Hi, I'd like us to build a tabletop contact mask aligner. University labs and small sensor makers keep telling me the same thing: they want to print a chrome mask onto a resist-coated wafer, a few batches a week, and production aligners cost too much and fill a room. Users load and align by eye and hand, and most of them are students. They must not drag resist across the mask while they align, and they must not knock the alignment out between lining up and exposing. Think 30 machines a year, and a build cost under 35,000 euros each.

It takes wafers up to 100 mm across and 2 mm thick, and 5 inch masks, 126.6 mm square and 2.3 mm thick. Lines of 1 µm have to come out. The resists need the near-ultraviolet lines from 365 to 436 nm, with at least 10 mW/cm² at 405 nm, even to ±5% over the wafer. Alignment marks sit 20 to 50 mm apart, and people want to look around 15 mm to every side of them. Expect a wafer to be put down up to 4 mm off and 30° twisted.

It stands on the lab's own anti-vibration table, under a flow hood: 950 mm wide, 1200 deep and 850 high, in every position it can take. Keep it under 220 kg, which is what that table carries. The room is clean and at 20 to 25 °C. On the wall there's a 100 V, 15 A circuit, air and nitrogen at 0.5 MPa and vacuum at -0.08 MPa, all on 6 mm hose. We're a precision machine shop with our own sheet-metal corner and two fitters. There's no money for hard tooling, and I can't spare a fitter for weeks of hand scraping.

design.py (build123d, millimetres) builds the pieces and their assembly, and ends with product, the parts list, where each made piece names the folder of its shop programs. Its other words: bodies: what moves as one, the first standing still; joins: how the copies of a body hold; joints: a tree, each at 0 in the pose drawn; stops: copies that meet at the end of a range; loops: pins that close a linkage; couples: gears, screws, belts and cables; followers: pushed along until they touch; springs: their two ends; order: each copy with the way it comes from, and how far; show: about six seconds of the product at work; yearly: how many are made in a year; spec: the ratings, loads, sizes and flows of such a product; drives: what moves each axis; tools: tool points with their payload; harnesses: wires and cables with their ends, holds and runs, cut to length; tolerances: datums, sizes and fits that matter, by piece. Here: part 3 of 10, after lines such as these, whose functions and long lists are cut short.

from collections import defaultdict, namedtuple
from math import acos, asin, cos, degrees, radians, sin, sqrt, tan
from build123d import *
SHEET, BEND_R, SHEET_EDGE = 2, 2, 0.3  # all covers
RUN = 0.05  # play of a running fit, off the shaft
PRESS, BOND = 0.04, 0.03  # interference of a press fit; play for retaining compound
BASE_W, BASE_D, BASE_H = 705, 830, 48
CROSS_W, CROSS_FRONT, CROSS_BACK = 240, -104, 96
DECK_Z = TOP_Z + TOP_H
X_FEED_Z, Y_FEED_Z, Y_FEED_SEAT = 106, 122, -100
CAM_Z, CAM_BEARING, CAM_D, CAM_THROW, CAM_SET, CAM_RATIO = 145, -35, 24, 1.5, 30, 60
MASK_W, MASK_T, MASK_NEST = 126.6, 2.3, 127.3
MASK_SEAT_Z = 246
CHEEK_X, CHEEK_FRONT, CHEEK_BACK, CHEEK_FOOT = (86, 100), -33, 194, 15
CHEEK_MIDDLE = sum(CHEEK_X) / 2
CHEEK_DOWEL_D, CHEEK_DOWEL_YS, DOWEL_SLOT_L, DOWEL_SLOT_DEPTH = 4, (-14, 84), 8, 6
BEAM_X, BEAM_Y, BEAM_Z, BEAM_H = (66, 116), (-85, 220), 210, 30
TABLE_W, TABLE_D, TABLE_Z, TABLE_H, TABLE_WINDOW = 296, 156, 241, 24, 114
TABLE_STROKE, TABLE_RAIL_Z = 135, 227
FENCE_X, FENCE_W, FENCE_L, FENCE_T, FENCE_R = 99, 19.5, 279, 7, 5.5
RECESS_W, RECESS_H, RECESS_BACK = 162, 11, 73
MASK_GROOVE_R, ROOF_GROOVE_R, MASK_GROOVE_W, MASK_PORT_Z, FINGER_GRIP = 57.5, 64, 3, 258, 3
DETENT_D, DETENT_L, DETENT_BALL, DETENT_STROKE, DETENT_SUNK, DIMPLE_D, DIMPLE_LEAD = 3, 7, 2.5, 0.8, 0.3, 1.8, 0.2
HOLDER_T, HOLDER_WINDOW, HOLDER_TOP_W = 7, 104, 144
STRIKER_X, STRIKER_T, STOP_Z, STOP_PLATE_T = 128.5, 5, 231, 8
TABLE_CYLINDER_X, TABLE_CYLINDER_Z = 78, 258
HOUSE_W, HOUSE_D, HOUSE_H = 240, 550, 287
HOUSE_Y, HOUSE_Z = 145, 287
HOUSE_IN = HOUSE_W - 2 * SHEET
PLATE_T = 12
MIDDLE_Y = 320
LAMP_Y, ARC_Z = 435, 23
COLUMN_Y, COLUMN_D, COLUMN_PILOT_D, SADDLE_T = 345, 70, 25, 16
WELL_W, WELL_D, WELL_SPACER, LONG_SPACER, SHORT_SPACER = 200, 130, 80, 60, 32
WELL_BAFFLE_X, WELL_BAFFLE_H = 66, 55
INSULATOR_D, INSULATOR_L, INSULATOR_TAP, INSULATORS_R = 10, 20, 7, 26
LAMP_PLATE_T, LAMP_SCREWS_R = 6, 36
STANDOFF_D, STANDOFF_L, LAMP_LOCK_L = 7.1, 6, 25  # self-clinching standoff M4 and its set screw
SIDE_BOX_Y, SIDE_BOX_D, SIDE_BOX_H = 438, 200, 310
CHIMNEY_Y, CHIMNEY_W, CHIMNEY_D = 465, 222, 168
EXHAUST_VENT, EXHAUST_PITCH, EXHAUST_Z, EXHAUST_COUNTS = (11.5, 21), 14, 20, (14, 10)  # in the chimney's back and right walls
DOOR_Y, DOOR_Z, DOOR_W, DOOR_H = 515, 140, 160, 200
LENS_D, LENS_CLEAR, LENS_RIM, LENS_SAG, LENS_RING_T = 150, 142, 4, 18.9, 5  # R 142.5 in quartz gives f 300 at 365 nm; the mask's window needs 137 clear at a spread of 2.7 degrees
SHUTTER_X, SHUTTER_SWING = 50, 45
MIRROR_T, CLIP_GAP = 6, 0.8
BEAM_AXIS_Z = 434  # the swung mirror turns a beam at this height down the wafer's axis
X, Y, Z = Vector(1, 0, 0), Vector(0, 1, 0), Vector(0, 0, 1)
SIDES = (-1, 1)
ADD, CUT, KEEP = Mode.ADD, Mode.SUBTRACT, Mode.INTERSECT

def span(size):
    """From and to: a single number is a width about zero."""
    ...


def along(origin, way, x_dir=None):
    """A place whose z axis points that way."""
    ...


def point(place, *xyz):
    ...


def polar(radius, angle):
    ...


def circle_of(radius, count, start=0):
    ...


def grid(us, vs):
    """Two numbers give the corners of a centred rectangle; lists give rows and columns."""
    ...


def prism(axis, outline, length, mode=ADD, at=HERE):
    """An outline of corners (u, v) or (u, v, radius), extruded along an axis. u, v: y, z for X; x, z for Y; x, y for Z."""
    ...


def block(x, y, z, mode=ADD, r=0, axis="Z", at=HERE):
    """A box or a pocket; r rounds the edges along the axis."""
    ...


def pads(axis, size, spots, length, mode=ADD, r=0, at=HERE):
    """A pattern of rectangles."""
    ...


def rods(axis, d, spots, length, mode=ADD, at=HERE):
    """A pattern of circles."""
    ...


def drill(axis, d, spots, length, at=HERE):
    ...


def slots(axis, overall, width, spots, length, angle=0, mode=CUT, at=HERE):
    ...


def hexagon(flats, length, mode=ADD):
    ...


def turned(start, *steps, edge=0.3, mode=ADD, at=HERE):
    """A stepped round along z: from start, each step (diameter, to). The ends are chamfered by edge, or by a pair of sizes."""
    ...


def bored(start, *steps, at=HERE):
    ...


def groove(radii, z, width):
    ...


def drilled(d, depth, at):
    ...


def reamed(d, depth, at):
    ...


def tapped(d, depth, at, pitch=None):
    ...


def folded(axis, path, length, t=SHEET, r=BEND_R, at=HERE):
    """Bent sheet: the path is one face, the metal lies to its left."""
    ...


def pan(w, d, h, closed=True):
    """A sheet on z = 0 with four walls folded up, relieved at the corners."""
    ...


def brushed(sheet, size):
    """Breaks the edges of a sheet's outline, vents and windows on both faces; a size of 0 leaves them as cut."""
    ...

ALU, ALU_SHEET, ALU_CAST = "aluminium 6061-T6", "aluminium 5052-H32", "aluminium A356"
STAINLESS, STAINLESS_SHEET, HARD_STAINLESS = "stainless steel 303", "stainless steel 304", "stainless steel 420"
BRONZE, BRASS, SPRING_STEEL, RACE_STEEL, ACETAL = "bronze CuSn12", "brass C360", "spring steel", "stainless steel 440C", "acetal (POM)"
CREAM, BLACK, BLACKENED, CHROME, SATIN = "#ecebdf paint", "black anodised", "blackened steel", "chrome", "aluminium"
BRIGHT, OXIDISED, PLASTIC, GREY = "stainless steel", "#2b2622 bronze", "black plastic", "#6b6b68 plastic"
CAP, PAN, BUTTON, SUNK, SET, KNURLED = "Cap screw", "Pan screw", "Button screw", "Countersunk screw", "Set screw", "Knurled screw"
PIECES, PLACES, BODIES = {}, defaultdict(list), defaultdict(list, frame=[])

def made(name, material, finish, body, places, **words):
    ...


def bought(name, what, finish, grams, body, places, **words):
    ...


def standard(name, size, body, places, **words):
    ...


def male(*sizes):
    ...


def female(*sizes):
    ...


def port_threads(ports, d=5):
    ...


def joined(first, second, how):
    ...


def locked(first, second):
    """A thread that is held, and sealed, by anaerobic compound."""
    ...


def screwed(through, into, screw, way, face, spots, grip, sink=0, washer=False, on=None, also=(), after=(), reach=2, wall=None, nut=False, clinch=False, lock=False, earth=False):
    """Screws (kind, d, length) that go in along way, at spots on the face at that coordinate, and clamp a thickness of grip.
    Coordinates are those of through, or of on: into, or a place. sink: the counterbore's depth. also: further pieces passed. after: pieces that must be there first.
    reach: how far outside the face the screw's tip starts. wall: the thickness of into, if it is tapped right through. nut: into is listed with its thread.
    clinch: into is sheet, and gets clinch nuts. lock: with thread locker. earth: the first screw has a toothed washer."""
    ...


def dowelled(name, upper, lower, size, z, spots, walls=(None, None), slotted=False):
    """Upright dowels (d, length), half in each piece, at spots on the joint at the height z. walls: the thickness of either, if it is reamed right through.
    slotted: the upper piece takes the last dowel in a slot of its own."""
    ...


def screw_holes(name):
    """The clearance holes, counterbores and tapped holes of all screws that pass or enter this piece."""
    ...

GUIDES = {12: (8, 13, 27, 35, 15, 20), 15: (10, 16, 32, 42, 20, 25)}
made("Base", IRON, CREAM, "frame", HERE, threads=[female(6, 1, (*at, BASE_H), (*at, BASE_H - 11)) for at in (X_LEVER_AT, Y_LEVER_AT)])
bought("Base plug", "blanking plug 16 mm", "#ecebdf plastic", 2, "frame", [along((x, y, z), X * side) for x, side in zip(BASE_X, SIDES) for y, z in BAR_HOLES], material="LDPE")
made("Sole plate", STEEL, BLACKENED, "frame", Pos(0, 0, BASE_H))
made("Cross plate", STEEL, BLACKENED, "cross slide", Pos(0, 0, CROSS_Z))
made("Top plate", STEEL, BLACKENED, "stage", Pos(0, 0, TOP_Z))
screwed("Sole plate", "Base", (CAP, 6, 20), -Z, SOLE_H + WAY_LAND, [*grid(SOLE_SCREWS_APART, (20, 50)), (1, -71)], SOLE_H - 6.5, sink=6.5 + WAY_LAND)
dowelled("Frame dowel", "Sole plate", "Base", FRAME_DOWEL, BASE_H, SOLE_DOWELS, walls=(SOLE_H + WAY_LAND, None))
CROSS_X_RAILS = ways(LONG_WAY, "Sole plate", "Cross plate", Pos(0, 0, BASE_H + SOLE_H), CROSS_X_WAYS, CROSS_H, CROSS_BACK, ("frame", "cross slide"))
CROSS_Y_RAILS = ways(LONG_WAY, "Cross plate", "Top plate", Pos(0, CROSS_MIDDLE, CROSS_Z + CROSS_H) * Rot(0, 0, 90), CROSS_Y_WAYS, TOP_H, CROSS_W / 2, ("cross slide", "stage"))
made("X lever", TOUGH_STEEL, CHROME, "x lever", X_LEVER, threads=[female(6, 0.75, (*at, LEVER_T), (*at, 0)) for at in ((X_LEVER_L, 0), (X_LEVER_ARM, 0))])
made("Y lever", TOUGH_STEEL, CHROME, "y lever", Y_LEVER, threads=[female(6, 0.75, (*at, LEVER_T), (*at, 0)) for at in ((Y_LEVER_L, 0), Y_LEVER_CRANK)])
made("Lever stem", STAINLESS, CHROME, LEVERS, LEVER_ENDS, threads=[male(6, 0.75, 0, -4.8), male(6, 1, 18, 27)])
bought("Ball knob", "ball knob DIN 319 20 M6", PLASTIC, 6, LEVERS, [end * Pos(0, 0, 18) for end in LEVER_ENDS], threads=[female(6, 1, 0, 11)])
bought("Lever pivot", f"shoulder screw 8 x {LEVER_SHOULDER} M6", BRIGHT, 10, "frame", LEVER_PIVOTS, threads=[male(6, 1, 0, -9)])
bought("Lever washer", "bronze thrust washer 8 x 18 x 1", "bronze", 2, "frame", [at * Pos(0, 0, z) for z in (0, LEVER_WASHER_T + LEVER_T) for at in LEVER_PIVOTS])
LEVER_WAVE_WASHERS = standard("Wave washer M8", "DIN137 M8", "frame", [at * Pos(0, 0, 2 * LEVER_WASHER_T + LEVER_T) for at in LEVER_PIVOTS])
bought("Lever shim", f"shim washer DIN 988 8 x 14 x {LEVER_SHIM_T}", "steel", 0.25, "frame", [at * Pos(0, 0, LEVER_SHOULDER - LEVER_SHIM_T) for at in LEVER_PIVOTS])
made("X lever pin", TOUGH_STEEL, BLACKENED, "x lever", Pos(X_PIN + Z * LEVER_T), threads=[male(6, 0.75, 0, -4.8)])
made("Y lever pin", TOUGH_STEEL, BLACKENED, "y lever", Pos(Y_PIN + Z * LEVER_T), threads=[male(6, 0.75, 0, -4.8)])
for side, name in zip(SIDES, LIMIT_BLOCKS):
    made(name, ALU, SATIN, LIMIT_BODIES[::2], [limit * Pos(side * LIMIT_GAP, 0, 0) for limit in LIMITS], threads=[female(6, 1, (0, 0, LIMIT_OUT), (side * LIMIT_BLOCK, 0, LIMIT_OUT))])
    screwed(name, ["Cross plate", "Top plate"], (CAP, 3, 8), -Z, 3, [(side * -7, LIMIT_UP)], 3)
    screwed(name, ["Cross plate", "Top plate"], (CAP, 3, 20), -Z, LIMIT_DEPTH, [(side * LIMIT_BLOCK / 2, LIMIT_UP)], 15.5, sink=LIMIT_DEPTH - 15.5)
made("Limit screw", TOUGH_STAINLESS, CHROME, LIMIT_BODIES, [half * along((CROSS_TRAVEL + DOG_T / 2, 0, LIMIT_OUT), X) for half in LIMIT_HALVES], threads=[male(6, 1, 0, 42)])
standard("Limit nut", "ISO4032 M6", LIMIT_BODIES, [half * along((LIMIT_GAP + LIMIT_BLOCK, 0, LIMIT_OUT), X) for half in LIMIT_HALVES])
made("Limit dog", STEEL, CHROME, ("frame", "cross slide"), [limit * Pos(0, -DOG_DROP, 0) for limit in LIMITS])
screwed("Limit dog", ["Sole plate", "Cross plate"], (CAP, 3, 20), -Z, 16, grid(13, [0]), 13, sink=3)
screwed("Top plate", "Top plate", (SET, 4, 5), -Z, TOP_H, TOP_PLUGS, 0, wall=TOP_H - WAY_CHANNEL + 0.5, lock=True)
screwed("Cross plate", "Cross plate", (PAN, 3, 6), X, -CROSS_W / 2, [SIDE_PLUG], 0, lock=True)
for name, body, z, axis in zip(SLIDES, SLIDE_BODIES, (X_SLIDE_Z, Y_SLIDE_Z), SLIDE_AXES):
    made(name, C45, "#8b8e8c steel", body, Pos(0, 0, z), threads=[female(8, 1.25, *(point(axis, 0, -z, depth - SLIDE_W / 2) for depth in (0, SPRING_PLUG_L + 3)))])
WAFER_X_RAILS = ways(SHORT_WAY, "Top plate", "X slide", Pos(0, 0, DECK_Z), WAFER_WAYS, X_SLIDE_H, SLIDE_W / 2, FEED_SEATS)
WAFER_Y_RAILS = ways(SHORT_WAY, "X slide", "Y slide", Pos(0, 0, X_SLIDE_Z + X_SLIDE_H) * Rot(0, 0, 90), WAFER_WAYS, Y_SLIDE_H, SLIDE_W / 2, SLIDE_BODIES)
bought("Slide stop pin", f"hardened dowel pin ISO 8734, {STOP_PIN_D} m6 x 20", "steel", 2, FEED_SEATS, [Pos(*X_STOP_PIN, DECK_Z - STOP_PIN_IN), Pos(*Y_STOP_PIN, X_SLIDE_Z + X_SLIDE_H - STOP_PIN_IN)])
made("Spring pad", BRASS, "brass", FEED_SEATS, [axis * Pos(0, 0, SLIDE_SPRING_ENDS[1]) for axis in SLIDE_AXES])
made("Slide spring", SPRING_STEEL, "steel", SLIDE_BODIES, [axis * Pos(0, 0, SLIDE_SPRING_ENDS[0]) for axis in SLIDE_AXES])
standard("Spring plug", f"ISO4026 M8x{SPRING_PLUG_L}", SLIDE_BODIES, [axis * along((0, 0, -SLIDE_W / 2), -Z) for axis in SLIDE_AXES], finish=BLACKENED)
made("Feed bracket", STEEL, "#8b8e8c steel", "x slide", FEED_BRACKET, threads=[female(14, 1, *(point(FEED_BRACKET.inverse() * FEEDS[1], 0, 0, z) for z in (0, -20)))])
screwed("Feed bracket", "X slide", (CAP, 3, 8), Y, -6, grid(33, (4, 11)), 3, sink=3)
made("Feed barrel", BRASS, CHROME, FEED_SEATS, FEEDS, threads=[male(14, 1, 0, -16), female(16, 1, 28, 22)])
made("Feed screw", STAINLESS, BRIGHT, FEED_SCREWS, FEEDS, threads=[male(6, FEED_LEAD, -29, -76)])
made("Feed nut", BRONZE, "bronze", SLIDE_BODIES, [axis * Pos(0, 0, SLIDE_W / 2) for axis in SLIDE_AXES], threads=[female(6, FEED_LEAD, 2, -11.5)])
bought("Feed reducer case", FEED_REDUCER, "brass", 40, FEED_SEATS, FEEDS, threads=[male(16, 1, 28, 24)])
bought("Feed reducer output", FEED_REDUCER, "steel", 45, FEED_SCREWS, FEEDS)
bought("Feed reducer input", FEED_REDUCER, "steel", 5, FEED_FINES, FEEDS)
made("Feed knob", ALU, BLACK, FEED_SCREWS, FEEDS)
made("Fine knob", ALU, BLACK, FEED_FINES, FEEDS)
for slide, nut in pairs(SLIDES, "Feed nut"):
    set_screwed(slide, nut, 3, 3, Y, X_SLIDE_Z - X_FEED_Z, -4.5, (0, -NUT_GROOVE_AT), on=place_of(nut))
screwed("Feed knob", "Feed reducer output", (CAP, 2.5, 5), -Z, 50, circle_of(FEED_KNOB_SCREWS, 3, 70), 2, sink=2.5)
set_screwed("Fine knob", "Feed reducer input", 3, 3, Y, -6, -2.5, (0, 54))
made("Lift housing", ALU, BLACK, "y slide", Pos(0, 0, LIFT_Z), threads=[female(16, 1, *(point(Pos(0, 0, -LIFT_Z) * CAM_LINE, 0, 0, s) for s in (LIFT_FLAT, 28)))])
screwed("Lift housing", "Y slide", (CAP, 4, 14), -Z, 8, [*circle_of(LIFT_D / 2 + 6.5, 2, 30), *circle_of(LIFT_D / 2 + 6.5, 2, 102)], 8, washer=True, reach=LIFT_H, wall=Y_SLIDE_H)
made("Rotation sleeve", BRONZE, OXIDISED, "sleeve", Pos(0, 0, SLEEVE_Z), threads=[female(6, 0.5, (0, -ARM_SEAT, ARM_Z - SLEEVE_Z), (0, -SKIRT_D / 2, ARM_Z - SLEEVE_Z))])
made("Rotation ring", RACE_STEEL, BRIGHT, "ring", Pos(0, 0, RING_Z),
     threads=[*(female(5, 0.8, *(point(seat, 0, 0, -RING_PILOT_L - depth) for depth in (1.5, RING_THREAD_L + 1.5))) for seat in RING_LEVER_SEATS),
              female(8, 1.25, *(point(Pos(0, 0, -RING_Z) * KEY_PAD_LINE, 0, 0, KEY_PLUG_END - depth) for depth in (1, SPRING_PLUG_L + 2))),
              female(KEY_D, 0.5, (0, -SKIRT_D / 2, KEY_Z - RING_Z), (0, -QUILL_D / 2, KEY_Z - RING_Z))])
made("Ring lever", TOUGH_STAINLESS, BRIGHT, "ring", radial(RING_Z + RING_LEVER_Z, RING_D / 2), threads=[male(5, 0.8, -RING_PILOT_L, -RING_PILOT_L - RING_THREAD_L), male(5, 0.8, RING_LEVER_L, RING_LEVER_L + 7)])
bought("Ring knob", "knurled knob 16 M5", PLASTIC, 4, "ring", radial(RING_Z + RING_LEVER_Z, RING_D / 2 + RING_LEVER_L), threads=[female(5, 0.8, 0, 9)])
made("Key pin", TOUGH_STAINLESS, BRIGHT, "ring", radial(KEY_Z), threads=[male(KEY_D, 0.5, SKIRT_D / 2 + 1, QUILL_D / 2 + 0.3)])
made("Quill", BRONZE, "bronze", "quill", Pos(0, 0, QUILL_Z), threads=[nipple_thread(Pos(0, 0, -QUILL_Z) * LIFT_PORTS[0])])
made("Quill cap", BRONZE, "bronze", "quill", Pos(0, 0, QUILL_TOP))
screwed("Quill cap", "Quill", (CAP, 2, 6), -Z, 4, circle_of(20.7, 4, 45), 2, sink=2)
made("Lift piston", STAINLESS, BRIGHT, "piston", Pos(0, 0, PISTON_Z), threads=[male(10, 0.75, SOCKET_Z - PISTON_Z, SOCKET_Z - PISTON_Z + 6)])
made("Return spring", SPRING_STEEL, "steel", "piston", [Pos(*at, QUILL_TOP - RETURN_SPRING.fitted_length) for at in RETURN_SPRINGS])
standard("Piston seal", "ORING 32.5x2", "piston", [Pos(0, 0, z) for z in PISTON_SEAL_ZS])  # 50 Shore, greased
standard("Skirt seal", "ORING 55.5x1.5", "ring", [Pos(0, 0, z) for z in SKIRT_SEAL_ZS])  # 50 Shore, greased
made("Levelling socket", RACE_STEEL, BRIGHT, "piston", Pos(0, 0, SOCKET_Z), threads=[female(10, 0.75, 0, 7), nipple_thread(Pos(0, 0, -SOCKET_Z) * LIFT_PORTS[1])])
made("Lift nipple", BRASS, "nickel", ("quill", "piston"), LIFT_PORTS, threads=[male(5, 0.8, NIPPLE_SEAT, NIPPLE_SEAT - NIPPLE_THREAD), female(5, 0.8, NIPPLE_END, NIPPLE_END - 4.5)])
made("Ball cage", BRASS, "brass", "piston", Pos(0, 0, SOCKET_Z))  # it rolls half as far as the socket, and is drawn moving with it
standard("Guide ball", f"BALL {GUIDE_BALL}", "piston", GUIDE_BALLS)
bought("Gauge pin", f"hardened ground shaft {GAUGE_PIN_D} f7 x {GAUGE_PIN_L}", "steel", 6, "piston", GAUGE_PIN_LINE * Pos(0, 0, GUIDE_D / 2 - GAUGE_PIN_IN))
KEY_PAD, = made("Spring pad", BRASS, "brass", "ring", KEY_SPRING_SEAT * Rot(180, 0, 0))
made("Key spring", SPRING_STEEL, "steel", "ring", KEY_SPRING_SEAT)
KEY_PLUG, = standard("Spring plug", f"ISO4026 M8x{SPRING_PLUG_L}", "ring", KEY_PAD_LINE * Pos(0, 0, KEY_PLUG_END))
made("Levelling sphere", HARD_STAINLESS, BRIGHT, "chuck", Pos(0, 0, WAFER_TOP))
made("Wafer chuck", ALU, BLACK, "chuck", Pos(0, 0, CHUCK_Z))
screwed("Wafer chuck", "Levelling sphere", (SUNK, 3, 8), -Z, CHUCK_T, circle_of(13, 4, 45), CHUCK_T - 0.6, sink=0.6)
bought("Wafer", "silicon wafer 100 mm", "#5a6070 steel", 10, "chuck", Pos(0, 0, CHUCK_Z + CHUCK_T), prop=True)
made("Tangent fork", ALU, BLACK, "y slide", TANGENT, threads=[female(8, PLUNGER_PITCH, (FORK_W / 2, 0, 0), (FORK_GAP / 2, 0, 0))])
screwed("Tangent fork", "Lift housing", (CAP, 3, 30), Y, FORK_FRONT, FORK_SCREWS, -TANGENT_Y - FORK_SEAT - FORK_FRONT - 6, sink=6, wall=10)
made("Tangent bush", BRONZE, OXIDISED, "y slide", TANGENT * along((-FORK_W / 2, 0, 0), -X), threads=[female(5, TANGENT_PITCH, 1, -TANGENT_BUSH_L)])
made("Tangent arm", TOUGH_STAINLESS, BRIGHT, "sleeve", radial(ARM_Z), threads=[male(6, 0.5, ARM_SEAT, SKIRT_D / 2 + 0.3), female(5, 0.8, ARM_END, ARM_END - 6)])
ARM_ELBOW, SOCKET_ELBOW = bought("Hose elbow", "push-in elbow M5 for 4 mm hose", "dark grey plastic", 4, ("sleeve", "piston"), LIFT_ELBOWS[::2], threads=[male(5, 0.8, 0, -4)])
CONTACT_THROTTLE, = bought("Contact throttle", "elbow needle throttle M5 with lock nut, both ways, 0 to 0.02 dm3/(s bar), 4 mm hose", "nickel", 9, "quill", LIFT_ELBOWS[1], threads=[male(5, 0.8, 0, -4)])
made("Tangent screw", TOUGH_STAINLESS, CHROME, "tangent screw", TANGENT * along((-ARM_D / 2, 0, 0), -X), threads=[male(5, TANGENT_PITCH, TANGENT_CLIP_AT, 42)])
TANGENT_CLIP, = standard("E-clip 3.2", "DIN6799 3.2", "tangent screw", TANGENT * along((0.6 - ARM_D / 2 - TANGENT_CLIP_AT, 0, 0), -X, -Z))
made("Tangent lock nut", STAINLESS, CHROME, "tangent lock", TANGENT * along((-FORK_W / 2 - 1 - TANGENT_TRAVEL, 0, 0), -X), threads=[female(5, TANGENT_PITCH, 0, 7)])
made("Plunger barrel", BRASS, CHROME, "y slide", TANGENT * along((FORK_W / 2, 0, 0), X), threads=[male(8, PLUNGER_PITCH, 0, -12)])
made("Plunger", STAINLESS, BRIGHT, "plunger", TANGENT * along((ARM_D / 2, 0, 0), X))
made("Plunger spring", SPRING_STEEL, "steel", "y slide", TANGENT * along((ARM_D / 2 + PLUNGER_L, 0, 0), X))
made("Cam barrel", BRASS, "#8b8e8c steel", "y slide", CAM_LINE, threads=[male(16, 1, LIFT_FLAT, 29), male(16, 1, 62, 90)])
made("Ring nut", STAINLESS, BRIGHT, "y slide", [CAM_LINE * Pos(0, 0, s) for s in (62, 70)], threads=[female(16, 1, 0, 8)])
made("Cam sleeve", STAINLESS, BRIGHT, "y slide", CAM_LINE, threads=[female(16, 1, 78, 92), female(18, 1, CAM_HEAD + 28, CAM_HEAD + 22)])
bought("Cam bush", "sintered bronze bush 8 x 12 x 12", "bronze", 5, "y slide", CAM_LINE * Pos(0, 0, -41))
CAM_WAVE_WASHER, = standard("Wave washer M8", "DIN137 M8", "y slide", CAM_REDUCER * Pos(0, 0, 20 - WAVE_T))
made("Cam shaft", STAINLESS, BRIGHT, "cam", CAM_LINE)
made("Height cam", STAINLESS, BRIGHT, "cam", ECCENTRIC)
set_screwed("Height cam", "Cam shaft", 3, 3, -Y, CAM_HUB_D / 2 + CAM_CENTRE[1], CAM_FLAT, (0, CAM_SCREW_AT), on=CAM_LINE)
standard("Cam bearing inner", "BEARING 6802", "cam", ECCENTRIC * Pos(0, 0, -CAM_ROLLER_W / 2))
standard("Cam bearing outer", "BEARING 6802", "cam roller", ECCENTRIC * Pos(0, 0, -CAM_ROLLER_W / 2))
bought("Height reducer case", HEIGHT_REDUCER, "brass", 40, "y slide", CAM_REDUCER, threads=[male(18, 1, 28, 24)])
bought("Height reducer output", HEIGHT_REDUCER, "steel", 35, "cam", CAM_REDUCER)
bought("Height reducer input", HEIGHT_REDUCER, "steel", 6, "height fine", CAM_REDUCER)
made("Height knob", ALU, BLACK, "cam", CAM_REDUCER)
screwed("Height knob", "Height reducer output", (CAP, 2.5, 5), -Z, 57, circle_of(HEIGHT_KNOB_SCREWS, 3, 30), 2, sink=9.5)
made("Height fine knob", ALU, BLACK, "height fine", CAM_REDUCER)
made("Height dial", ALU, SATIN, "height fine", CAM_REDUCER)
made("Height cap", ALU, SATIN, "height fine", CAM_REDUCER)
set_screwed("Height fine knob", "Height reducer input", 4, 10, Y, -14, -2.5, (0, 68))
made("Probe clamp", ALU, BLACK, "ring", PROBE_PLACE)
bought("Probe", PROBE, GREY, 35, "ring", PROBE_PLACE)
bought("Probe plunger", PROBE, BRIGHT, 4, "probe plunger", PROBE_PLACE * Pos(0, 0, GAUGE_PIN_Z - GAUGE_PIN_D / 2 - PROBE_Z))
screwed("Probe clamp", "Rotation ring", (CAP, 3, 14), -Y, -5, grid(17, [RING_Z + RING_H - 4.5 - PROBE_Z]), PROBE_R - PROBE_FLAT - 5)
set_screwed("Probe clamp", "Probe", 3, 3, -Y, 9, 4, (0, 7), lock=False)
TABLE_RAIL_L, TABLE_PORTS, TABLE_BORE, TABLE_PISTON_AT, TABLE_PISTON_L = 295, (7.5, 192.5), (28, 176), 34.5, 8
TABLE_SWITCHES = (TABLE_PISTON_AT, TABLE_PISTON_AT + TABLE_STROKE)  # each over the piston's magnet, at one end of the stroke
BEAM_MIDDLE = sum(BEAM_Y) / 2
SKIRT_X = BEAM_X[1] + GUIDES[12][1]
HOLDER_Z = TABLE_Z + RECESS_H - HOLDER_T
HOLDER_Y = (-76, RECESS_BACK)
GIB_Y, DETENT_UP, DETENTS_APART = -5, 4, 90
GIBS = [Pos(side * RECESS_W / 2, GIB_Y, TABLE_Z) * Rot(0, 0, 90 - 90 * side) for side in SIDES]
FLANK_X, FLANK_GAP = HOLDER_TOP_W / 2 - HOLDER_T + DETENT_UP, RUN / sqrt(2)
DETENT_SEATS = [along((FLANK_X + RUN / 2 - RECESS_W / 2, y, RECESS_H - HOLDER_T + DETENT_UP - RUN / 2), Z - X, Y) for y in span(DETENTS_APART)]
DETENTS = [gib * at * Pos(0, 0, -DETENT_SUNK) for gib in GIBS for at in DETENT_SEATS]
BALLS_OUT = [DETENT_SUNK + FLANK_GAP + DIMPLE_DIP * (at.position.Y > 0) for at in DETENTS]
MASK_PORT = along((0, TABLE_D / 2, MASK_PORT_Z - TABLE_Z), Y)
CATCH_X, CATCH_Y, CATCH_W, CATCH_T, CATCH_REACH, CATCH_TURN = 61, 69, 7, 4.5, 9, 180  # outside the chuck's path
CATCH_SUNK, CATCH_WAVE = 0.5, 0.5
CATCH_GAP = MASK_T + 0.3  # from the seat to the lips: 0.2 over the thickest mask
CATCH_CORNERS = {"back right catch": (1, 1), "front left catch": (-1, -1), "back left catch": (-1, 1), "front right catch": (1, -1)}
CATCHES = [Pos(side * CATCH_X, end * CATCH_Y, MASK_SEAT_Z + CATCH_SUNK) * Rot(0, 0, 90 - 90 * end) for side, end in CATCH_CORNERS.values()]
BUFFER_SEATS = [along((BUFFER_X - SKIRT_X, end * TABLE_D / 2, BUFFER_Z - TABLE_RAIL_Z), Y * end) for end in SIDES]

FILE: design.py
def side_bracket(side):
    """z = 0 on the top plate. The front dowel places it; the back one, in a slot, sets it square."""
    high = BEAM_Z - DECK_Z
    prism("X", [(CHEEK_FRONT, 0), (CROSS_BACK, 0), (CROSS_BACK, CHEEK_FOOT, 10), (CHEEK_BACK, high - 27), (CHEEK_BACK, high), (CHEEK_FRONT, high)], [side * x for x in CHEEK_X])
    block((side * CHEEK_X[1], side * CROSS_W / 2), (CHEEK_FRONT, CROSS_BACK), (0, CHEEK_FOOT))
    slots("Z", DOWEL_SLOT_L, CHEEK_DOWEL_D, [(side * CHEEK_MIDDLE, CHEEK_DOWEL_YS[1])], (0, DOWEL_SLOT_DEPTH), angle=90)


def make_left_bracket():
    with BuildPart() as part:
        side_bracket(-1)
        screw_holes("Left bracket")
    return part.part


def make_right_bracket():
    with BuildPart() as part:
        side_bracket(1)
        prism("X", [(-13, 0), (13, 0), (13, CHEEK_FOOT), (9, CHEEK_FOOT, 5), (6, 19), (-6, 19), (-9, CHEEK_FOOT, 5), (-13, CHEEK_FOOT)], (CHEEK_X[1], CROSS_W / 2))
        bored(CHEEK_X[0], (13, CROSS_W / 2 - 18), (14, CROSS_W / 2), at=along((0, 0, X_FEED_Z - DECK_Z), X))
        drill("X", 50, [(CHEEK_FRONT - 8, CAM_Z - DECK_Z)], CHEEK_X)  # finger room behind the height knob
        screw_holes("Right bracket")
    return part.part


def beam(side):
    (inner, outer), (front, back) = BEAM_X, BEAM_Y
    prism("Z", [(side * x, y) for x, y in ((inner, front + 12), (inner + 12, front), (outer, front), (outer, back), (inner, back))], (0, BEAM_H))
    pads("Z", (2 * FENCE_W, FENCE_L + 0.5), [(side * (FENCE_X + FENCE_W), BEAM_MIDDLE)], (BEAM_H - FENCE_T, BEAM_H), CUT, r=FENCE_R)


def make_left_beam():
    with BuildPart() as part:
        beam(-1)
        screw_holes("Left beam")
    return part.part


def make_right_beam():
    with BuildPart() as part:
        beam(1)
        screw_holes("Right beam")
    return part.part


def make_rail_fence():
    """Let into a beam; the table's rail is set against the underside of its outer edge."""
    with BuildPart() as part:
        end = FENCE_L / 2
        prism("Z", [(0, -end, FENCE_R), (FENCE_W, -end), (FENCE_W, end), (0, end, FENCE_R)], (0, FENCE_T))
        screw_holes("Rail fence")
    return part.part


def stop_plate(side):
    """Its origin is on the stop screw, z pointing away from the beam."""
    outline = [(-37, -21), (-3, -21), (-3, -8, 2.5), (18, -8), (22, -4), (22, 5), (18, 9), (-37, 9)]
    prism("Z", [(side * u, *rest) for u, *rest in outline], (0, STOP_PLATE_T))
    bored(0, (6, STOP_PLATE_T))


def make_left_stop_plate():
    with BuildPart() as part:
        stop_plate(-1)
        screw_holes("Left stop plate")
    return part.part


def make_right_stop_plate():
    with BuildPart() as part:
        stop_plate(1)
        screw_holes("Right stop plate")
    return part.part


def make_stop_nut():
    with BuildPart() as part:
        turned(0, (14, 7), edge=0.6)
        bored(0, (6, 7))
    return part.part


def make_mask_table():
    with BuildPart() as part:
        block(TABLE_W, TABLE_D, (0, TABLE_H))
        block(RECESS_W, (-TABLE_D, RECESS_BACK), (0, RECESS_H), CUT, r=4.5)
        bored(0, (TABLE_WINDOW, TABLE_H))
        tapped(3, 5, MASK_PORT)  # the mask's vacuum
        drilled(2.5, TABLE_D / 2 - ROOF_GROOVE_R + 2, MASK_PORT)
        drilled(2, MASK_PORT.position.Z - RECESS_H, along((0, ROOF_GROOVE_R, RECESS_H), -Z))
        tapped(5, 10.5, along((TABLE_CYLINDER_X, TABLE_D / 2, TABLE_CYLINDER_Z - TABLE_Z), Y))
        screw_holes("Mask table")
    return part.part


def make_table_skirt():
    """Its origin is on the rail's centre line, x pointing outward."""
    with BuildPart() as part:
        block((0, TABLE_W / 2 - SKIRT_X), TABLE_D, (-14, TABLE_Z - TABLE_RAIL_Z))
        for seat in BUFFER_SEATS:
            tapped(4, 7.5, seat)
        screw_holes("Table skirt")
    return part.part


def make_buffer_screw():
    with BuildPart() as part:
        turned(-6, (4, 0), (10, 4))
    return part.part


def make_striker():
    with BuildPart() as part:
        prism("Z", [(-4, -5), (4, -5), (4, 3, 4), (7.5, 6), (7.5, 32), (-7.5, 32), (-7.5, 6), (-4, 3, 4)], (0, STRIKER_T))
        screw_holes("Striker")
    return part.part


def make_gib():
    """Its origin is at the foot of the recess's wall."""
    with BuildPart() as part:
        top = (HOLDER_TOP_W - RECESS_W) / 2 + RUN
        prism("Y", [(0, 0), (0, RECESS_H), (top, RECESS_H), (top - HOLDER_T, RECESS_H - HOLDER_T), (top - HOLDER_T, 0)], 146)
        for at in DETENT_SEATS:
            reamed(DETENT_D, DETENT_L + DETENT_SUNK, at)
        screw_holes("Gib")
    return part.part


def make_mask_holder():
    """Pushed home, its upper groove lies under the table's vacuum port, and feeds the groove over the mask."""
    with BuildPart() as part:
        half, seat, top = HOLDER_TOP_W / 2, MASK_SEAT_Z - HOLDER_Z, HOLDER_T - RUN
        prism("Y", [(HOLDER_T - half, 0), (half - HOLDER_T, 0), (half - 0.5, HOLDER_T - 0.5), (half - 0.5, top), (0.5 - half, top), (0.5 - half, HOLDER_T - 0.5)], HOLDER_Y)
        block(MASK_NEST, MASK_NEST, (0, seat), CUT)  # mask nest for a 5 inch mask
        pads("Z", (20, 20), grid(2 * (CATCH_X - CATCH_W / 2 - RUN + 10), 2 * CATCH_Y), (0, seat + CATCH_SUNK), CUT, r=3)  # their inner walls stop the catches
        drill("Z", 3, grid(2 * CATCH_X, 2 * CATCH_Y), (0, top))
        bored(0, (HOLDER_WINDOW, HOLDER_T))
        for radius, z in ((MASK_GROOVE_R, seat), (ROOF_GROOVE_R, top)):
            groove((radius - MASK_GROOVE_W / 2, radius + MASK_GROOVE_W / 2), z, 2)
        slots("Z", ROOF_GROOVE_R - MASK_GROOVE_R + 2, MASK_GROOVE_W, [polar((ROOF_GROOVE_R + MASK_GROOVE_R + 1) / 2, 45)], (0, seat + 1), angle=45)
        drill("Z", 2, [polar(ROOF_GROOVE_R, 45)], (0, top))
        slots("Z", 40, 6, [(0, HOLDER_Y[0] + 6)], (0, FINGER_GRIP))
        for side in SIDES:
            drilled(DIMPLE_D, 1, along((side * FLANK_X, GIB_Y + DETENTS_APART / 2 - DIMPLE_LEAD, DETENT_UP), X * side - Z, Y))
    return part.part


def make_mask_catch():
    """A turn button: it hangs from z = 0 and reaches under the mask's edge along -y. Its hub's square corners stop it, shut and half a turn outward."""
    with BuildPart() as part:
        half = CATCH_W / 2
        rods("Z", CATCH_W, [(0, 0)], (-CATCH_T, 0))
        block(CATCH_W, (-3, 0), (-CATCH_T, 0))
        prism("Z", [(-half, 0), (-half, -CATCH_REACH, 2), (half, -CATCH_REACH, 2), (half, 0)], (-CATCH_T, -CATCH_SUNK - CATCH_GAP))
        bored(-CATCH_T, (4.1, 0))
    return part.part


def make_catch_screw():
    with BuildPart() as part:
        under = CATCH_T + CATCH_WAVE
        turned(-4.5, (3, 0), (4 - RUN, under), (7, under + 1.8))  # DIN 923
        block(0.8, 8, (under + 0.9, under + 2), CUT)
    return part.part


def make_ball_plunger():
    with BuildPart() as part:
        turned(-DETENT_L, (DETENT_D + PRESS, 0), edge=(0.3, 0))
        bored(-4, (DETENT_BALL + RUN, 0))
    return part.part


def make_ball(d):
    with BuildPart() as part:
        Sphere(d / 2)
    return part.part


def make_cylinder_plate():
    with BuildPart() as part:
        block(24, (BEAM_Z - TABLE_CYLINDER_Z, 11), (0, STOP_PLATE_T))
        bored(0, (10, STOP_PLATE_T))
        screw_holes("Cylinder plate")
    return part.part


def make_table_cylinder():
    with BuildPart() as part:
        turned(-8, (10, 0), (18, 20), (17, 185), (18, 200))
        bored(-8, (5, TABLE_BORE[0]), (16, TABLE_BORE[1]))
        pads("Y", (12, 12), [(0, z) for z in TABLE_PORTS], (-10, -8), CUT)
        drill("Y", 5, [(0, z) for z in TABLE_PORTS], (-8, -3))
        drill("Z", 2, [(0, -3.8)], TABLE_PORTS)
    return part.part

def make_reed_switch():
    """Clips on the cylinder's barrel, whose axis is z."""
    with BuildPart() as part:
        turned(-4, (19.4, 4), edge=0)
        block((8, 15), 7, 22, r=1)
        bored(-11, (17, 11))
        block((-10, 0), 16, 8, CUT)
    return part.part


def make_table_rod():
    """z = 0 at the table's back face."""
    with BuildPart() as part:
        piston = BEAM_Y[1] + STOP_PLATE_T + TABLE_PISTON_AT - TABLE_D / 2
        turned(-9, (5, 6), (5 - RUN, piston - TABLE_PISTON_L / 2), (16 - RUN, piston + TABLE_PISTON_L / 2))
    return part.part


BRACKETS, BEAMS = ["Left bracket", "Right bracket"], ["Left beam", "Right beam"]
made("Left bracket", ALU, BLACK, "stage", Pos(0, 0, DECK_Z))
made("Right bracket", ALU, BLACK, "stage", Pos(0, 0, DECK_Z), threads=[female(14, 1, *((CROSS_W / 2 - depth, 0, X_FEED_Z - DECK_Z) for depth in (0, 18)))])
locked("Feed barrel", ["Right bracket", "Feed bracket"])
made("Left beam", ALU, BLACK, "stage", Pos(0, 0, BEAM_Z))
made("Right beam", ALU, BLACK, "stage", Pos(0, 0, BEAM_Z))
for side, bracket, carried in zip(SIDES, BRACKETS, BEAMS):
    screwed(bracket, "Top plate", (CAP, 6, 25), -Z, CHEEK_FOOT, grid([side * 110], (-23, 20, 53, 85)), CHEEK_FOOT, washer=True)
    cheek = [side * CHEEK_MIDDLE]
    screwed(carried, bracket, (CAP, 6, 35), -Z, BEAM_H, grid(cheek, (-7, 80, 168)), BEAM_H - 6.5, sink=6.5)
    dowelled("Bracket dowel", bracket, "Top plate", (CHEEK_DOWEL_D, 10), DECK_Z, grid(cheek, CHEEK_DOWEL_YS), slotted=True)
    dowelled("Beam dowel", carried, bracket, (5, 20), BEAM_Z, grid(cheek, (-20, 155)), walls=(BEAM_H, None))
    screwed(carried, carried, (CAP, 6, 20), -Z, BEAM_H, grid(cheek, (-66, 201)), 8, sink=6.5, wall=BEAM_H - 14.5)  # close the threads for the stage's lifting eyes
made("Rail fence", ALU, BLACK, "stage", [Pos(side * FENCE_X, BEAM_MIDDLE, BEAM_Z + BEAM_H - FENCE_T) * Rot(0, 0, 90 - 90 * side) for side in SIDES])
screwed("Rail fence", BEAMS, (CAP, 3, 8), -Z, FENCE_T, grid([5], [66.5 * k for k in range(-2, 3)]), 3, sink=FENCE_T - 3)

TABLE_GUIDE = f"profile rail size 12 x {TABLE_RAIL_L} with two carriages"
bought("Table rail", TABLE_GUIDE, "steel", 190, "stage", [along((side * BEAM_X[1], BEAM_MIDDLE, TABLE_RAIL_Z), X * side) for side in SIDES])
bought("Table carriage", TABLE_GUIDE, "steel", 34, "table", [along((side * BEAM_X[1], y, TABLE_RAIL_Z), X * side) for side in SIDES for y in span(74)])
made("Mask table", ALU, BLACK, "table", Pos(0, 0, TABLE_Z),
     threads=[female(5, 0.8, *((TABLE_CYLINDER_X, TABLE_D / 2 - depth, TABLE_CYLINDER_Z - TABLE_Z) for depth in (0, 10))), *port_threads([MASK_PORT], 3)])
made("Table skirt", ALU, BLACK, "table", [Pos(side * SKIRT_X, 0, TABLE_RAIL_Z) * Rot(0, 0, 90 - 90 * side) for side in SIDES],
     threads=[female(4, 0.7, seat.position, point(seat, 0, 0, -7.5)) for seat in BUFFER_SEATS])
BUFFER, BUFFERS = "buffer screw M4 with a urethane pad", [skirt * seat for skirt in PLACES["Table skirt"] for seat in BUFFER_SEATS]
bought("Buffer screw", BUFFER, BRIGHT, 3, "table", BUFFERS, threads=[male(4, 0.7, 0, -6)])
bought("Buffer pad", BUFFER, "#b98a3c rubber", 0.2, "table", [at * Pos(0, 0, 4) for at in BUFFERS], material="rubber PU")
joined("Buffer pad", "Buffer screw", "glue")
screwed("Table rail", BEAMS, (CAP, 3, 10), -Z, 8, grid((-137.5, -62.5, 12.5, 62.5, 137.5), [0]), 3.5, sink=4.5)
screwed("Table skirt", "Table carriage", (CAP, 3, 14), -Z, TABLE_W / 2 - BEAM_X[1], grid(*GUIDES[12][4:]), 10.5, sink=8.5, on="into")
screwed("Table skirt", "Mask table", (CAP, 5, 25), Z, -14, grid([9.5], (-60, -16, 16, 60)), 16, sink=12)

# The table's four corners, z pointing away from it: front left, back right, front right, back left.
CORNERS = [(-1, -1), (1, 1), (1, -1), (-1, 1)]
STOPS = [along((side * STRIKER_X, BEAM_Y[end > 0], STOP_Z), Y * end, X * -end) for side, end in CORNERS]
made("Left stop plate", ALU, SATIN, "stage", STOPS[:2], threads=[female(6, 1, STOP_PLATE_T, 0)])
made("Right stop plate", ALU, SATIN, "stage", STOPS[2:], threads=[female(6, 1, STOP_PLATE_T, 0)])
screwed("Left stop plate", BEAMS, (CAP, 4, 12), -Z, STOP_PLATE_T, [(30, 1), (18, -13)], 4, sink=4)
screwed("Right stop plate", BEAMS[::-1], (CAP, 4, 12), -Z, STOP_PLATE_T, [(-30, 1), (-18, -13)], 4, sink=4)
standard("Stop screw", "ISO4026 M6x16", "stage", [stop * Pos(0, 0, 14) for stop in STOPS], finish=BRIGHT)
made("Stop nut", STAINLESS, BRIGHT, "stage", [stop * Pos(0, 0, STOP_PLATE_T) for stop in STOPS], threads=[female(6, 1, 0, 7)])
made("Striker", STAINLESS, BRIGHT, "table", [along((side * STRIKER_X, end * TABLE_D / 2, STOP_Z), Y * end, X * -end) for side, end in CORNERS])
screwed("Striker", "Mask table", (CAP, 3, 8), -Z, STRIKER_T, [(0, 14), (0, 26)], 2, sink=3)

made("Gib", STAINLESS, BRIGHT, "table", GIBS)
screwed("Mask table", "Gib", (CAP, 3, 14), -Z, TABLE_H, grid([-4.5], (-65, 0, 65)), TABLE_H - RECESS_H - 4, sink=4, on="into")
DETENT, DETENT_BODIES = f"smooth spring ball plunger {DETENT_D} x {DETENT_L}, 4 N", [f"{corner} detent" for corner in ("back left", "front left", "front right", "back right")]
bought("Ball plunger", DETENT, BRIGHT, 0.25, "table", DETENTS)
bought("Detent ball", DETENT, "steel", 0.06, DETENT_BODIES, [at * Pos(0, 0, out - DETENT_BALL / 2) for at, out in zip(DETENTS, BALLS_OUT)])
joined("Ball plunger", "Gib", "press")
bought("Mask elbow", "push-in elbow M3 for 4 mm hose", "dark grey plastic", 3, "table", along((0, TABLE_D / 2, MASK_PORT_Z), Y, -Z), threads=[male(3, 0.5, 0, -4)])
made("Mask holder", ALU, BLACK, "holder", Pos(0, 0, HOLDER_Z),
     threads=[female(3, 0.5, (*at, MASK_SEAT_Z + CATCH_SUNK - HOLDER_Z), (*at, HOLDER_T - RUN)) for at in grid(2 * CATCH_X, 2 * CATCH_Y)])
bought("Mask", "photomask 5 inch", "clear", 92, "holder", Pos(0, 0, MASK_SEAT_Z - MASK_T), material="glass", prop=True)
# The catches are turned by a finger, and wave washers keep them where they are put. A back one that is left open stands out past the holder, which then can't be pushed home.
CATCH_BODIES = list(CATCH_CORNERS)
MASK_CATCHES = made("Mask catch", ACETAL, PLASTIC, CATCH_BODIES, CATCHES)
bought("Catch wave washer", "wave spring washer 4.1 x 7 x 0.1, free height 0.9, 10 N at 0.5", BRIGHT, 0.03, "holder", [at * Pos(0, 0, -CATCH_T - CATCH_WAVE) for at in CATCHES], material="stainless spring steel 301", flexible=True)
bought("Catch screw", "slotted shoulder screw DIN 923 M3 x 5", BRIGHT, 1.2, "holder", [at * Rot(180, 0, 0) for at in CATCHES], threads=[male(3, 0.5, 0, -4.5)])
locked("Catch screw", "Mask holder")

TABLE_CYLINDER = "air cylinder, bore 16, stroke 140, 0.5 MPa, magnetic piston"
CYLINDER_PLATE = along((TABLE_CYLINDER_X, BEAM_Y[1], TABLE_CYLINDER_Z), Y, -X)
TABLE_ROD = along((TABLE_CYLINDER_X, TABLE_D / 2, TABLE_CYLINDER_Z), Y)
made("Cylinder plate", ALU, BLACK, "stage", CYLINDER_PLATE, threads=[female(10, 1, STOP_PLATE_T, 0)])
screwed("Cylinder plate", "Right beam", (CAP, 4, 12), -Z, STOP_PLATE_T, [(0, -25), (0, -41)], 4, sink=4)
bought("Table cylinder", TABLE_CYLINDER, BRIGHT, 110, "stage", CYLINDER_PLATE * Pos(0, 0, STOP_PLATE_T), threads=[male(10, 1, 0, -8), *(female(5, 0.8, (0, -8, z), (0, -3.5, z)) for z in TABLE_PORTS)])
locked("Table cylinder", "Cylinder plate")
TABLE_THROTTLES = [CYLINDER_PLATE * along((0, -8, STOP_PLATE_T + z), -Y, way) for z, way in zip(TABLE_PORTS, (Z, X))]
TABLE_FITTINGS = bought("Cylinder throttle", "elbow throttle M5, 4 mm hose", "nickel", 9, "stage", TABLE_THROTTLES, threads=[male(5, 0.8, 0, -4)])
bought("Table rod", TABLE_CYLINDER, CHROME, 30, "table", TABLE_ROD, threads=[male(5, 0.8, 6, -9)])
TABLE_ROD_NUT, = standard("Thin nut M5", "ISO4035 M5", "table", TABLE_ROD)
bought("Table sensor", "clip-on cylinder position sensor, reed, 24 V 20 mA", PLASTIC, 4, "stage", [PLACES["Table cylinder"][0] * Pos(0, 0, z) for z in TABLE_SWITCHES], material="PA6")
joined("Table sensor", "Table cylinder", "snap")


# ---------------------------------------------------------------- column and lamp house

HOUSE = Pos(0, HOUSE_Y, HOUSE_Z)  # the middle of the floor's lower front edge
AXIS_Z = BEAM_AXIS_Z - HOUSE_Z
WALL_H = HOUSE_H - SHEET - PLATE_T
WALL_AXIS = AXIS_Z - PLATE_T
BULKHEAD_YS = (0, MIDDLE_Y, HOUSE_D - PLATE_T)
BULKHEADS = ["Front bulkhead", "Middle bulkhead", "Back bulkhead"]
COLUMN_H = HOUSE_Z - SADDLE_T - BASE_H
HOOD_LIP = 26
HOUSE_SOCKETS, HALOGEN_HOLE, GROMMETS = [(-35, 306), (-8, 306)], (0, 346), [(392, 112), (LAMP_Y, 112)]
HOUSE_JACK_AT, JACK_D = (19, 306), 12
FAN_LEAD_AT, DOOR_LEAD_AT, HALOGEN_LEAD_AT, IGNITER_LEAD_AT = (-60, 245), (70, 190), (-82, 245), (-104, 76)  # through the middle bulkhead
LEAD_HOLES = [FAN_LEAD_AT, DOOR_LEAD_AT, HALOGEN_LEAD_AT, IGNITER_LEAD_AT]
LEAD_HOLE_D, SMALL_SEAL_BORE, LARGE_SEAL_BORE = 10, 2.5, 3.5
FAN_W, CONSOLE_FAN_W, FAN_T = 120, 60, 25
FANS = {FAN_W: (105, 42), CONSOLE_FAN_W: (50, 26)}  # by size: the holes' pitch and the hub
LAMP_SET_SCREW_Z, KEY_HOLE_D = 27, 12
INSULATORS, ANODE_LUG_AT = circle_of(INSULATORS_R, 3, 90), (-25, 0)
SWITCH_SCREWS = [(-10, 4), (10, -4)]
LAMP_SCREWS, LAMP_LOCKS = circle_of(LAMP_SCREWS_R, 3, 30), circle_of(LAMP_SCREWS_R, 3, 90)
COLLECTOR_Z = PLATE_T + LONG_SPACER
COLLECTOR_D, COLLECTOR_T, COLLECTOR_PLATE_T, COLLECTOR_SEAT = 156, 3, 7, 4.3  # the rim stands 0.3 proud of the plate
COLLECTOR_CLIP_R, COLLECTOR_CLIP_T = 91, 0.4
COLD_MIRROR = HOUSE * along((0, LAMP_Y, AXIS_Z), -Y - Z) * Pos(0, 0, -MIRROR_T)  # on its back, y up the slope
COLD_MIRROR_W, COLD_MIRROR_L = 110, 120
MIRROR_FRAME_W, MIRROR_FRAME_L, MIRROR_FRAME_T = COLD_MIRROR_W + 26, COLD_MIRROR_L + 26, 5
DUMP_GAP, DUMP_T, DUMP_BEND_R, MIRROR_GUIDE_W, MIRROR_GUIDE_LIP = 30, 4, 6, 12, 3
MIRROR_GUIDE_Y = MIRROR_FRAME_L / 2 - MIRROR_GUIDE_LIP + MIRROR_GUIDE_W / 2
LAP_STRIP_L, LAP_STRIP_W = HOUSE_D - MIDDLE_Y - 2 * PLATE_T - 1, 24
DOOR = along((HOUSE_W / 2, HOUSE_Y + DOOR_Y, HOUSE_Z + DOOR_Z), X)  # on the hinge line, x toward the back, y up
LATCH_AT, HINGE_L, HINGE_AXIS = (26 - DOOR_W, 0), 100, 4
HINGE_SCREWS_OUT, HINGE_SCREWS_APART, INTERLOCK_SCREWS = 12, 70, grid(12, [-18])


def make_column():
    with BuildPart() as part:
        turned(-8, (COLUMN_PILOT_D - RUN, 0), (COLUMN_D, COLUMN_H), (COLUMN_PILOT_D - RUN, COLUMN_H + 8), edge=1)
        screw_holes("Column")
    return part.part


def make_saddle():
    with BuildPart() as part:
        block(148, 190, (0, SADDLE_T), r=10)
        bored(0, (COLUMN_PILOT_D, SADDLE_T))
        screw_holes("Saddle")
    return part.part


def make_house_floor():
    with BuildPart() as part:
        block(HOUSE_IN, (0, HOUSE_D), (0, PLATE_T))
        drill("Z", 110, [(0, LAMP_Y)], (0, PLATE_T))
        drill("Z", 16, HOUSE_SOCKETS, (0, PLATE_T))
        drill("Z", JACK_D, [HOUSE_JACK_AT], (0, PLATE_T))
        screw_holes("House floor")
    return part.part


def bulkhead():
    half = HOUSE_IN / 2
    prism("Y", [(-half, 0), (half, 0), (half, WALL_H, BEND_R + 1), (-half, WALL_H, BEND_R + 1)], (0, PLATE_T))


def make_front_bulkhead():
    with BuildPart() as part:
        bulkhead()
        bored(0, (LENS_CLEAR, PLATE_T - LENS_RIM - 0.1), (LENS_D + 0.3, PLATE_T), at=along((0, 0, WALL_AXIS), Y))
        screw_holes("Front bulkhead")
    return part.part


def make_middle_bulkhead():
    with BuildPart() as part:
        bulkhead()
        drill("Y", 28, [(0, WALL_AXIS)], (0, PLATE_T))
        drill("Y", 14, [(SHUTTER_X, WALL_AXIS)], (0, PLATE_T))
        drill("Y", LEAD_HOLE_D, LEAD_HOLES, (0, PLATE_T))
        screw_holes("Middle bulkhead")
    return part.part


def make_back_bulkhead():
    with BuildPart() as part:
        bulkhead()
        screw_holes("Back bulkhead")
    return part.part


def make_front_plate():
    with BuildPart() as part:
        half, low, high, cut = HOUSE_W / 2, 5, HOUSE_H - 8, 11
        prism("Y", [(cut - half, low), (half - cut, low), (half, low + cut), (half, high - cut), (half - cut, high), (cut - half, high), (-half, high - cut), (-half, low + cut)], (-PLATE_T, 0))
        drill("Y", LENS_CLEAR, [(0, AXIS_Z)], (-PLATE_T, 0))
        drill("Y", 8, [(x, z - HOUSE_Z) for x, z in SWING_STOPS], (-PLATE_T, 0))
        screw_holes("Front plate")
    return part.part


def fan_grille(w, pitch, slot, at):
    """Slots over a fan, in a sheet that lies under z = 0."""
    rows = int((w / 2 - 5) // pitch)
    for k in range(-rows, rows + 1):
        slots("Z", round(2 * sqrt((w / 2 - 3) ** 2 - (pitch * k) ** 2)), slot, [(0, pitch * k)], (-SHEET, 0), at=at)


def make_hood(edge=SHEET_EDGE):
    with BuildPart() as part:
        half = HOUSE_W / 2
        folded("Y", [(half, HOUSE_H - HOOD_LIP), (half, HOUSE_H), (-half, HOUSE_H), (-half, 0)], (0, HOUSE_D))
        fan_grille(FAN_W, 10, 7, Pos(0, CHIMNEY_Y, HOUSE_H))
        drill("Z", 14, [HALOGEN_HOLE], (HOUSE_H - SHEET, HOUSE_H))
        drill("X", 12, GROMMETS, (-half, SHEET - half))
        pads("Z", (SHEET, SIDE_BOX_D), [(SHEET / 2 - half, SIDE_BOX_Y)], (HOUSE_H - SIDE_BOX_H, 0))  # shuts the side box below the house
        screw_holes("Hood")
        brushed(part, edge)
    return part.part


def make_side_panel(edge=SHEET_EDGE):
    with BuildPart() as part:
        block((0, SHEET), (0, HOUSE_D), (0, HOUSE_H - HOOD_LIP - 0.3))
        block((0, SHEET), (DOOR_Y - DOOR_W + 8, DOOR_Y - 19), (DOOR_Z - DOOR_H / 2 + 8, DOOR_Z + DOOR_H / 2 - 8), CUT, r=6, axis="X")
        drill("X", 8.5, grid([DOOR_Y - HINGE_SCREWS_OUT], [DOOR_Z + z for z in span(HINGE_SCREWS_APART)]), (0, SHEET))  # room for the door's nuts
        drill("X", 16.2, [(LAMP_Y, ARC_Z)], (0, SHEET))  # the arc window, level with the arc
        screw_holes("Side panel")
        brushed(part, edge)
    return part.part


def make_lamp_door():
    with BuildPart() as part:
        block((-DOOR_W, -3.5), DOOR_H, (0, SHEET), r=4)
        drill("Z", 16.2, [LATCH_AT], (0, SHEET))
        screw_holes("Lamp door")
    return part.part

def make_hinge_leaf(on_door, name):
    with BuildPart() as part:
        side, knuckle = -1 if on_door else 1, [(0, HINGE_AXIS)]
        block((side * 3.5, side * 20), HINGE_L, (SHEET * on_door, HINGE_AXIS))
        for length in [49.8] if on_door else [(-HINGE_L / 2, -25), (25, HINGE_L / 2)]:
            rods("Y", 6, knuckle, length)
            block((0, side * 4), length, (SHEET, HINGE_AXIS))
        drill("Y", 3, knuckle, HINGE_L) if on_door else rods("Y", 3 - RUN, knuckle, HINGE_L)
        screw_holes(name)
    return part.part


def make_panel_bush(d, head, high, length, bore):
    """A threaded bush whose head stands on a panel."""
    with BuildPart() as part:
        turned(-length, (d, 0), (head, high), edge=0.5)
        if bore:
            bored(-length, (bore, high))
    return part.part


def make_latch_knob():
    with BuildPart() as part:
        turned(-14, (12, -12 - RUN), (8 - RUN, 3 + RUN), (14, 6))
        block(28, 4, (6, 18), r=1.5)
        screw_holes("Latch knob")
    return part.part


def make_latch_tongue():
    with BuildPart() as part:
        prism("Y", [(7, -16), (7, -14), (-21, -14), (-21, -2 * SHEET), (-26, -2 * SHEET), (-26, -16)], 12)
        for side in SIDES:  # lead-ins
            prism("X", [(side * 2, -2 * SHEET), (side * 6, -2 * SHEET), (side * 6, -2 * SHEET - 1.2)], (-26, -21), CUT)
        screw_holes("Latch tongue")
    return part.part


def make_spacer(length):
    with BuildPart() as part:
        hexagon(8, (0, length))
        bored(0, (4, 9))
        bored(length - 9, (4, length))
    return part.part


def make_side_box(edge=SHEET_EDGE):
    with BuildPart() as part:
        pan(SIDE_BOX_D, SIDE_BOX_H, LONG_SPACER + SHEET - 0.3)
        screw_holes("Side box")
        brushed(part, edge)
    return part.part


def make_chimney():
    with BuildPart() as part:
        pan(CHIMNEY_W, CHIMNEY_D, SHORT_SPACER + SHEET - 0.3)
        back, right = ([(EXHAUST_PITCH * (k - (count - 1) / 2), EXHAUST_Z) for k in range(count)] for count in EXHAUST_COUNTS)
        pads("Y", EXHAUST_VENT, back, (-CHIMNEY_D / 2, SHEET - CHIMNEY_D / 2), CUT, r=2)
        pads("X", EXHAUST_VENT, right, (CHIMNEY_W / 2 - SHEET, CHIMNEY_W / 2), CUT, r=2)
        screw_holes("Chimney")
    return part.part


def make_lamp_well():
    """All the fan's air comes in here, and passes the anode's holder first."""
    with BuildPart() as part:
        pan(WELL_W, WELL_D, WELL_SPACER + SHEET - 0.3)
        slots("X", 48, 6.5, grid(68, range(47, 75, 9)), WELL_W)
        drill("Z", STANDOFF_D, LAMP_LOCKS, (0, SHEET))
        drill("X", KEY_HOLE_D, [(0, SHEET + WELL_SPACER - LONG_SPACER + LAMP_SET_SCREW_Z)], (0, WELL_W / 2))  # a key reaches the lamp's set screw
        screw_holes("Lamp well")
    return part.part


def make_well_baffle():
    """Hangs from the floor behind the well's slots: it keeps the light in, and leads the air down to the holder's fins."""
    with BuildPart() as part:
        folded("Y", [(20, 0), (0, 0), (0, -WELL_BAFFLE_H)], WELL_D - 2 * SHEET - 1.5)
        slots("X", 10, 5, [(0, LAMP_SET_SCREW_Z - LONG_SPACER)], (0, SHEET), angle=90)  # guides the key to the lamp's set screw
        screw_holes("Well baffle")
    return part.part


def make_lap_strip():
    """Lies behind the seam of hood and side panel, along the lamp's chamber."""
    with BuildPart() as part:
        block(LAP_STRIP_L, LAP_STRIP_W, (0, SHEET), r=2)
        screw_holes("Lap strip")
    return part.part


def make_cable_hanger():
    with BuildPart() as part:
        folded("Y", [(25, 0), (0, 0), (0, -44), (55, -44)], 30)
        screw_holes("Cable hanger")
    return part.part
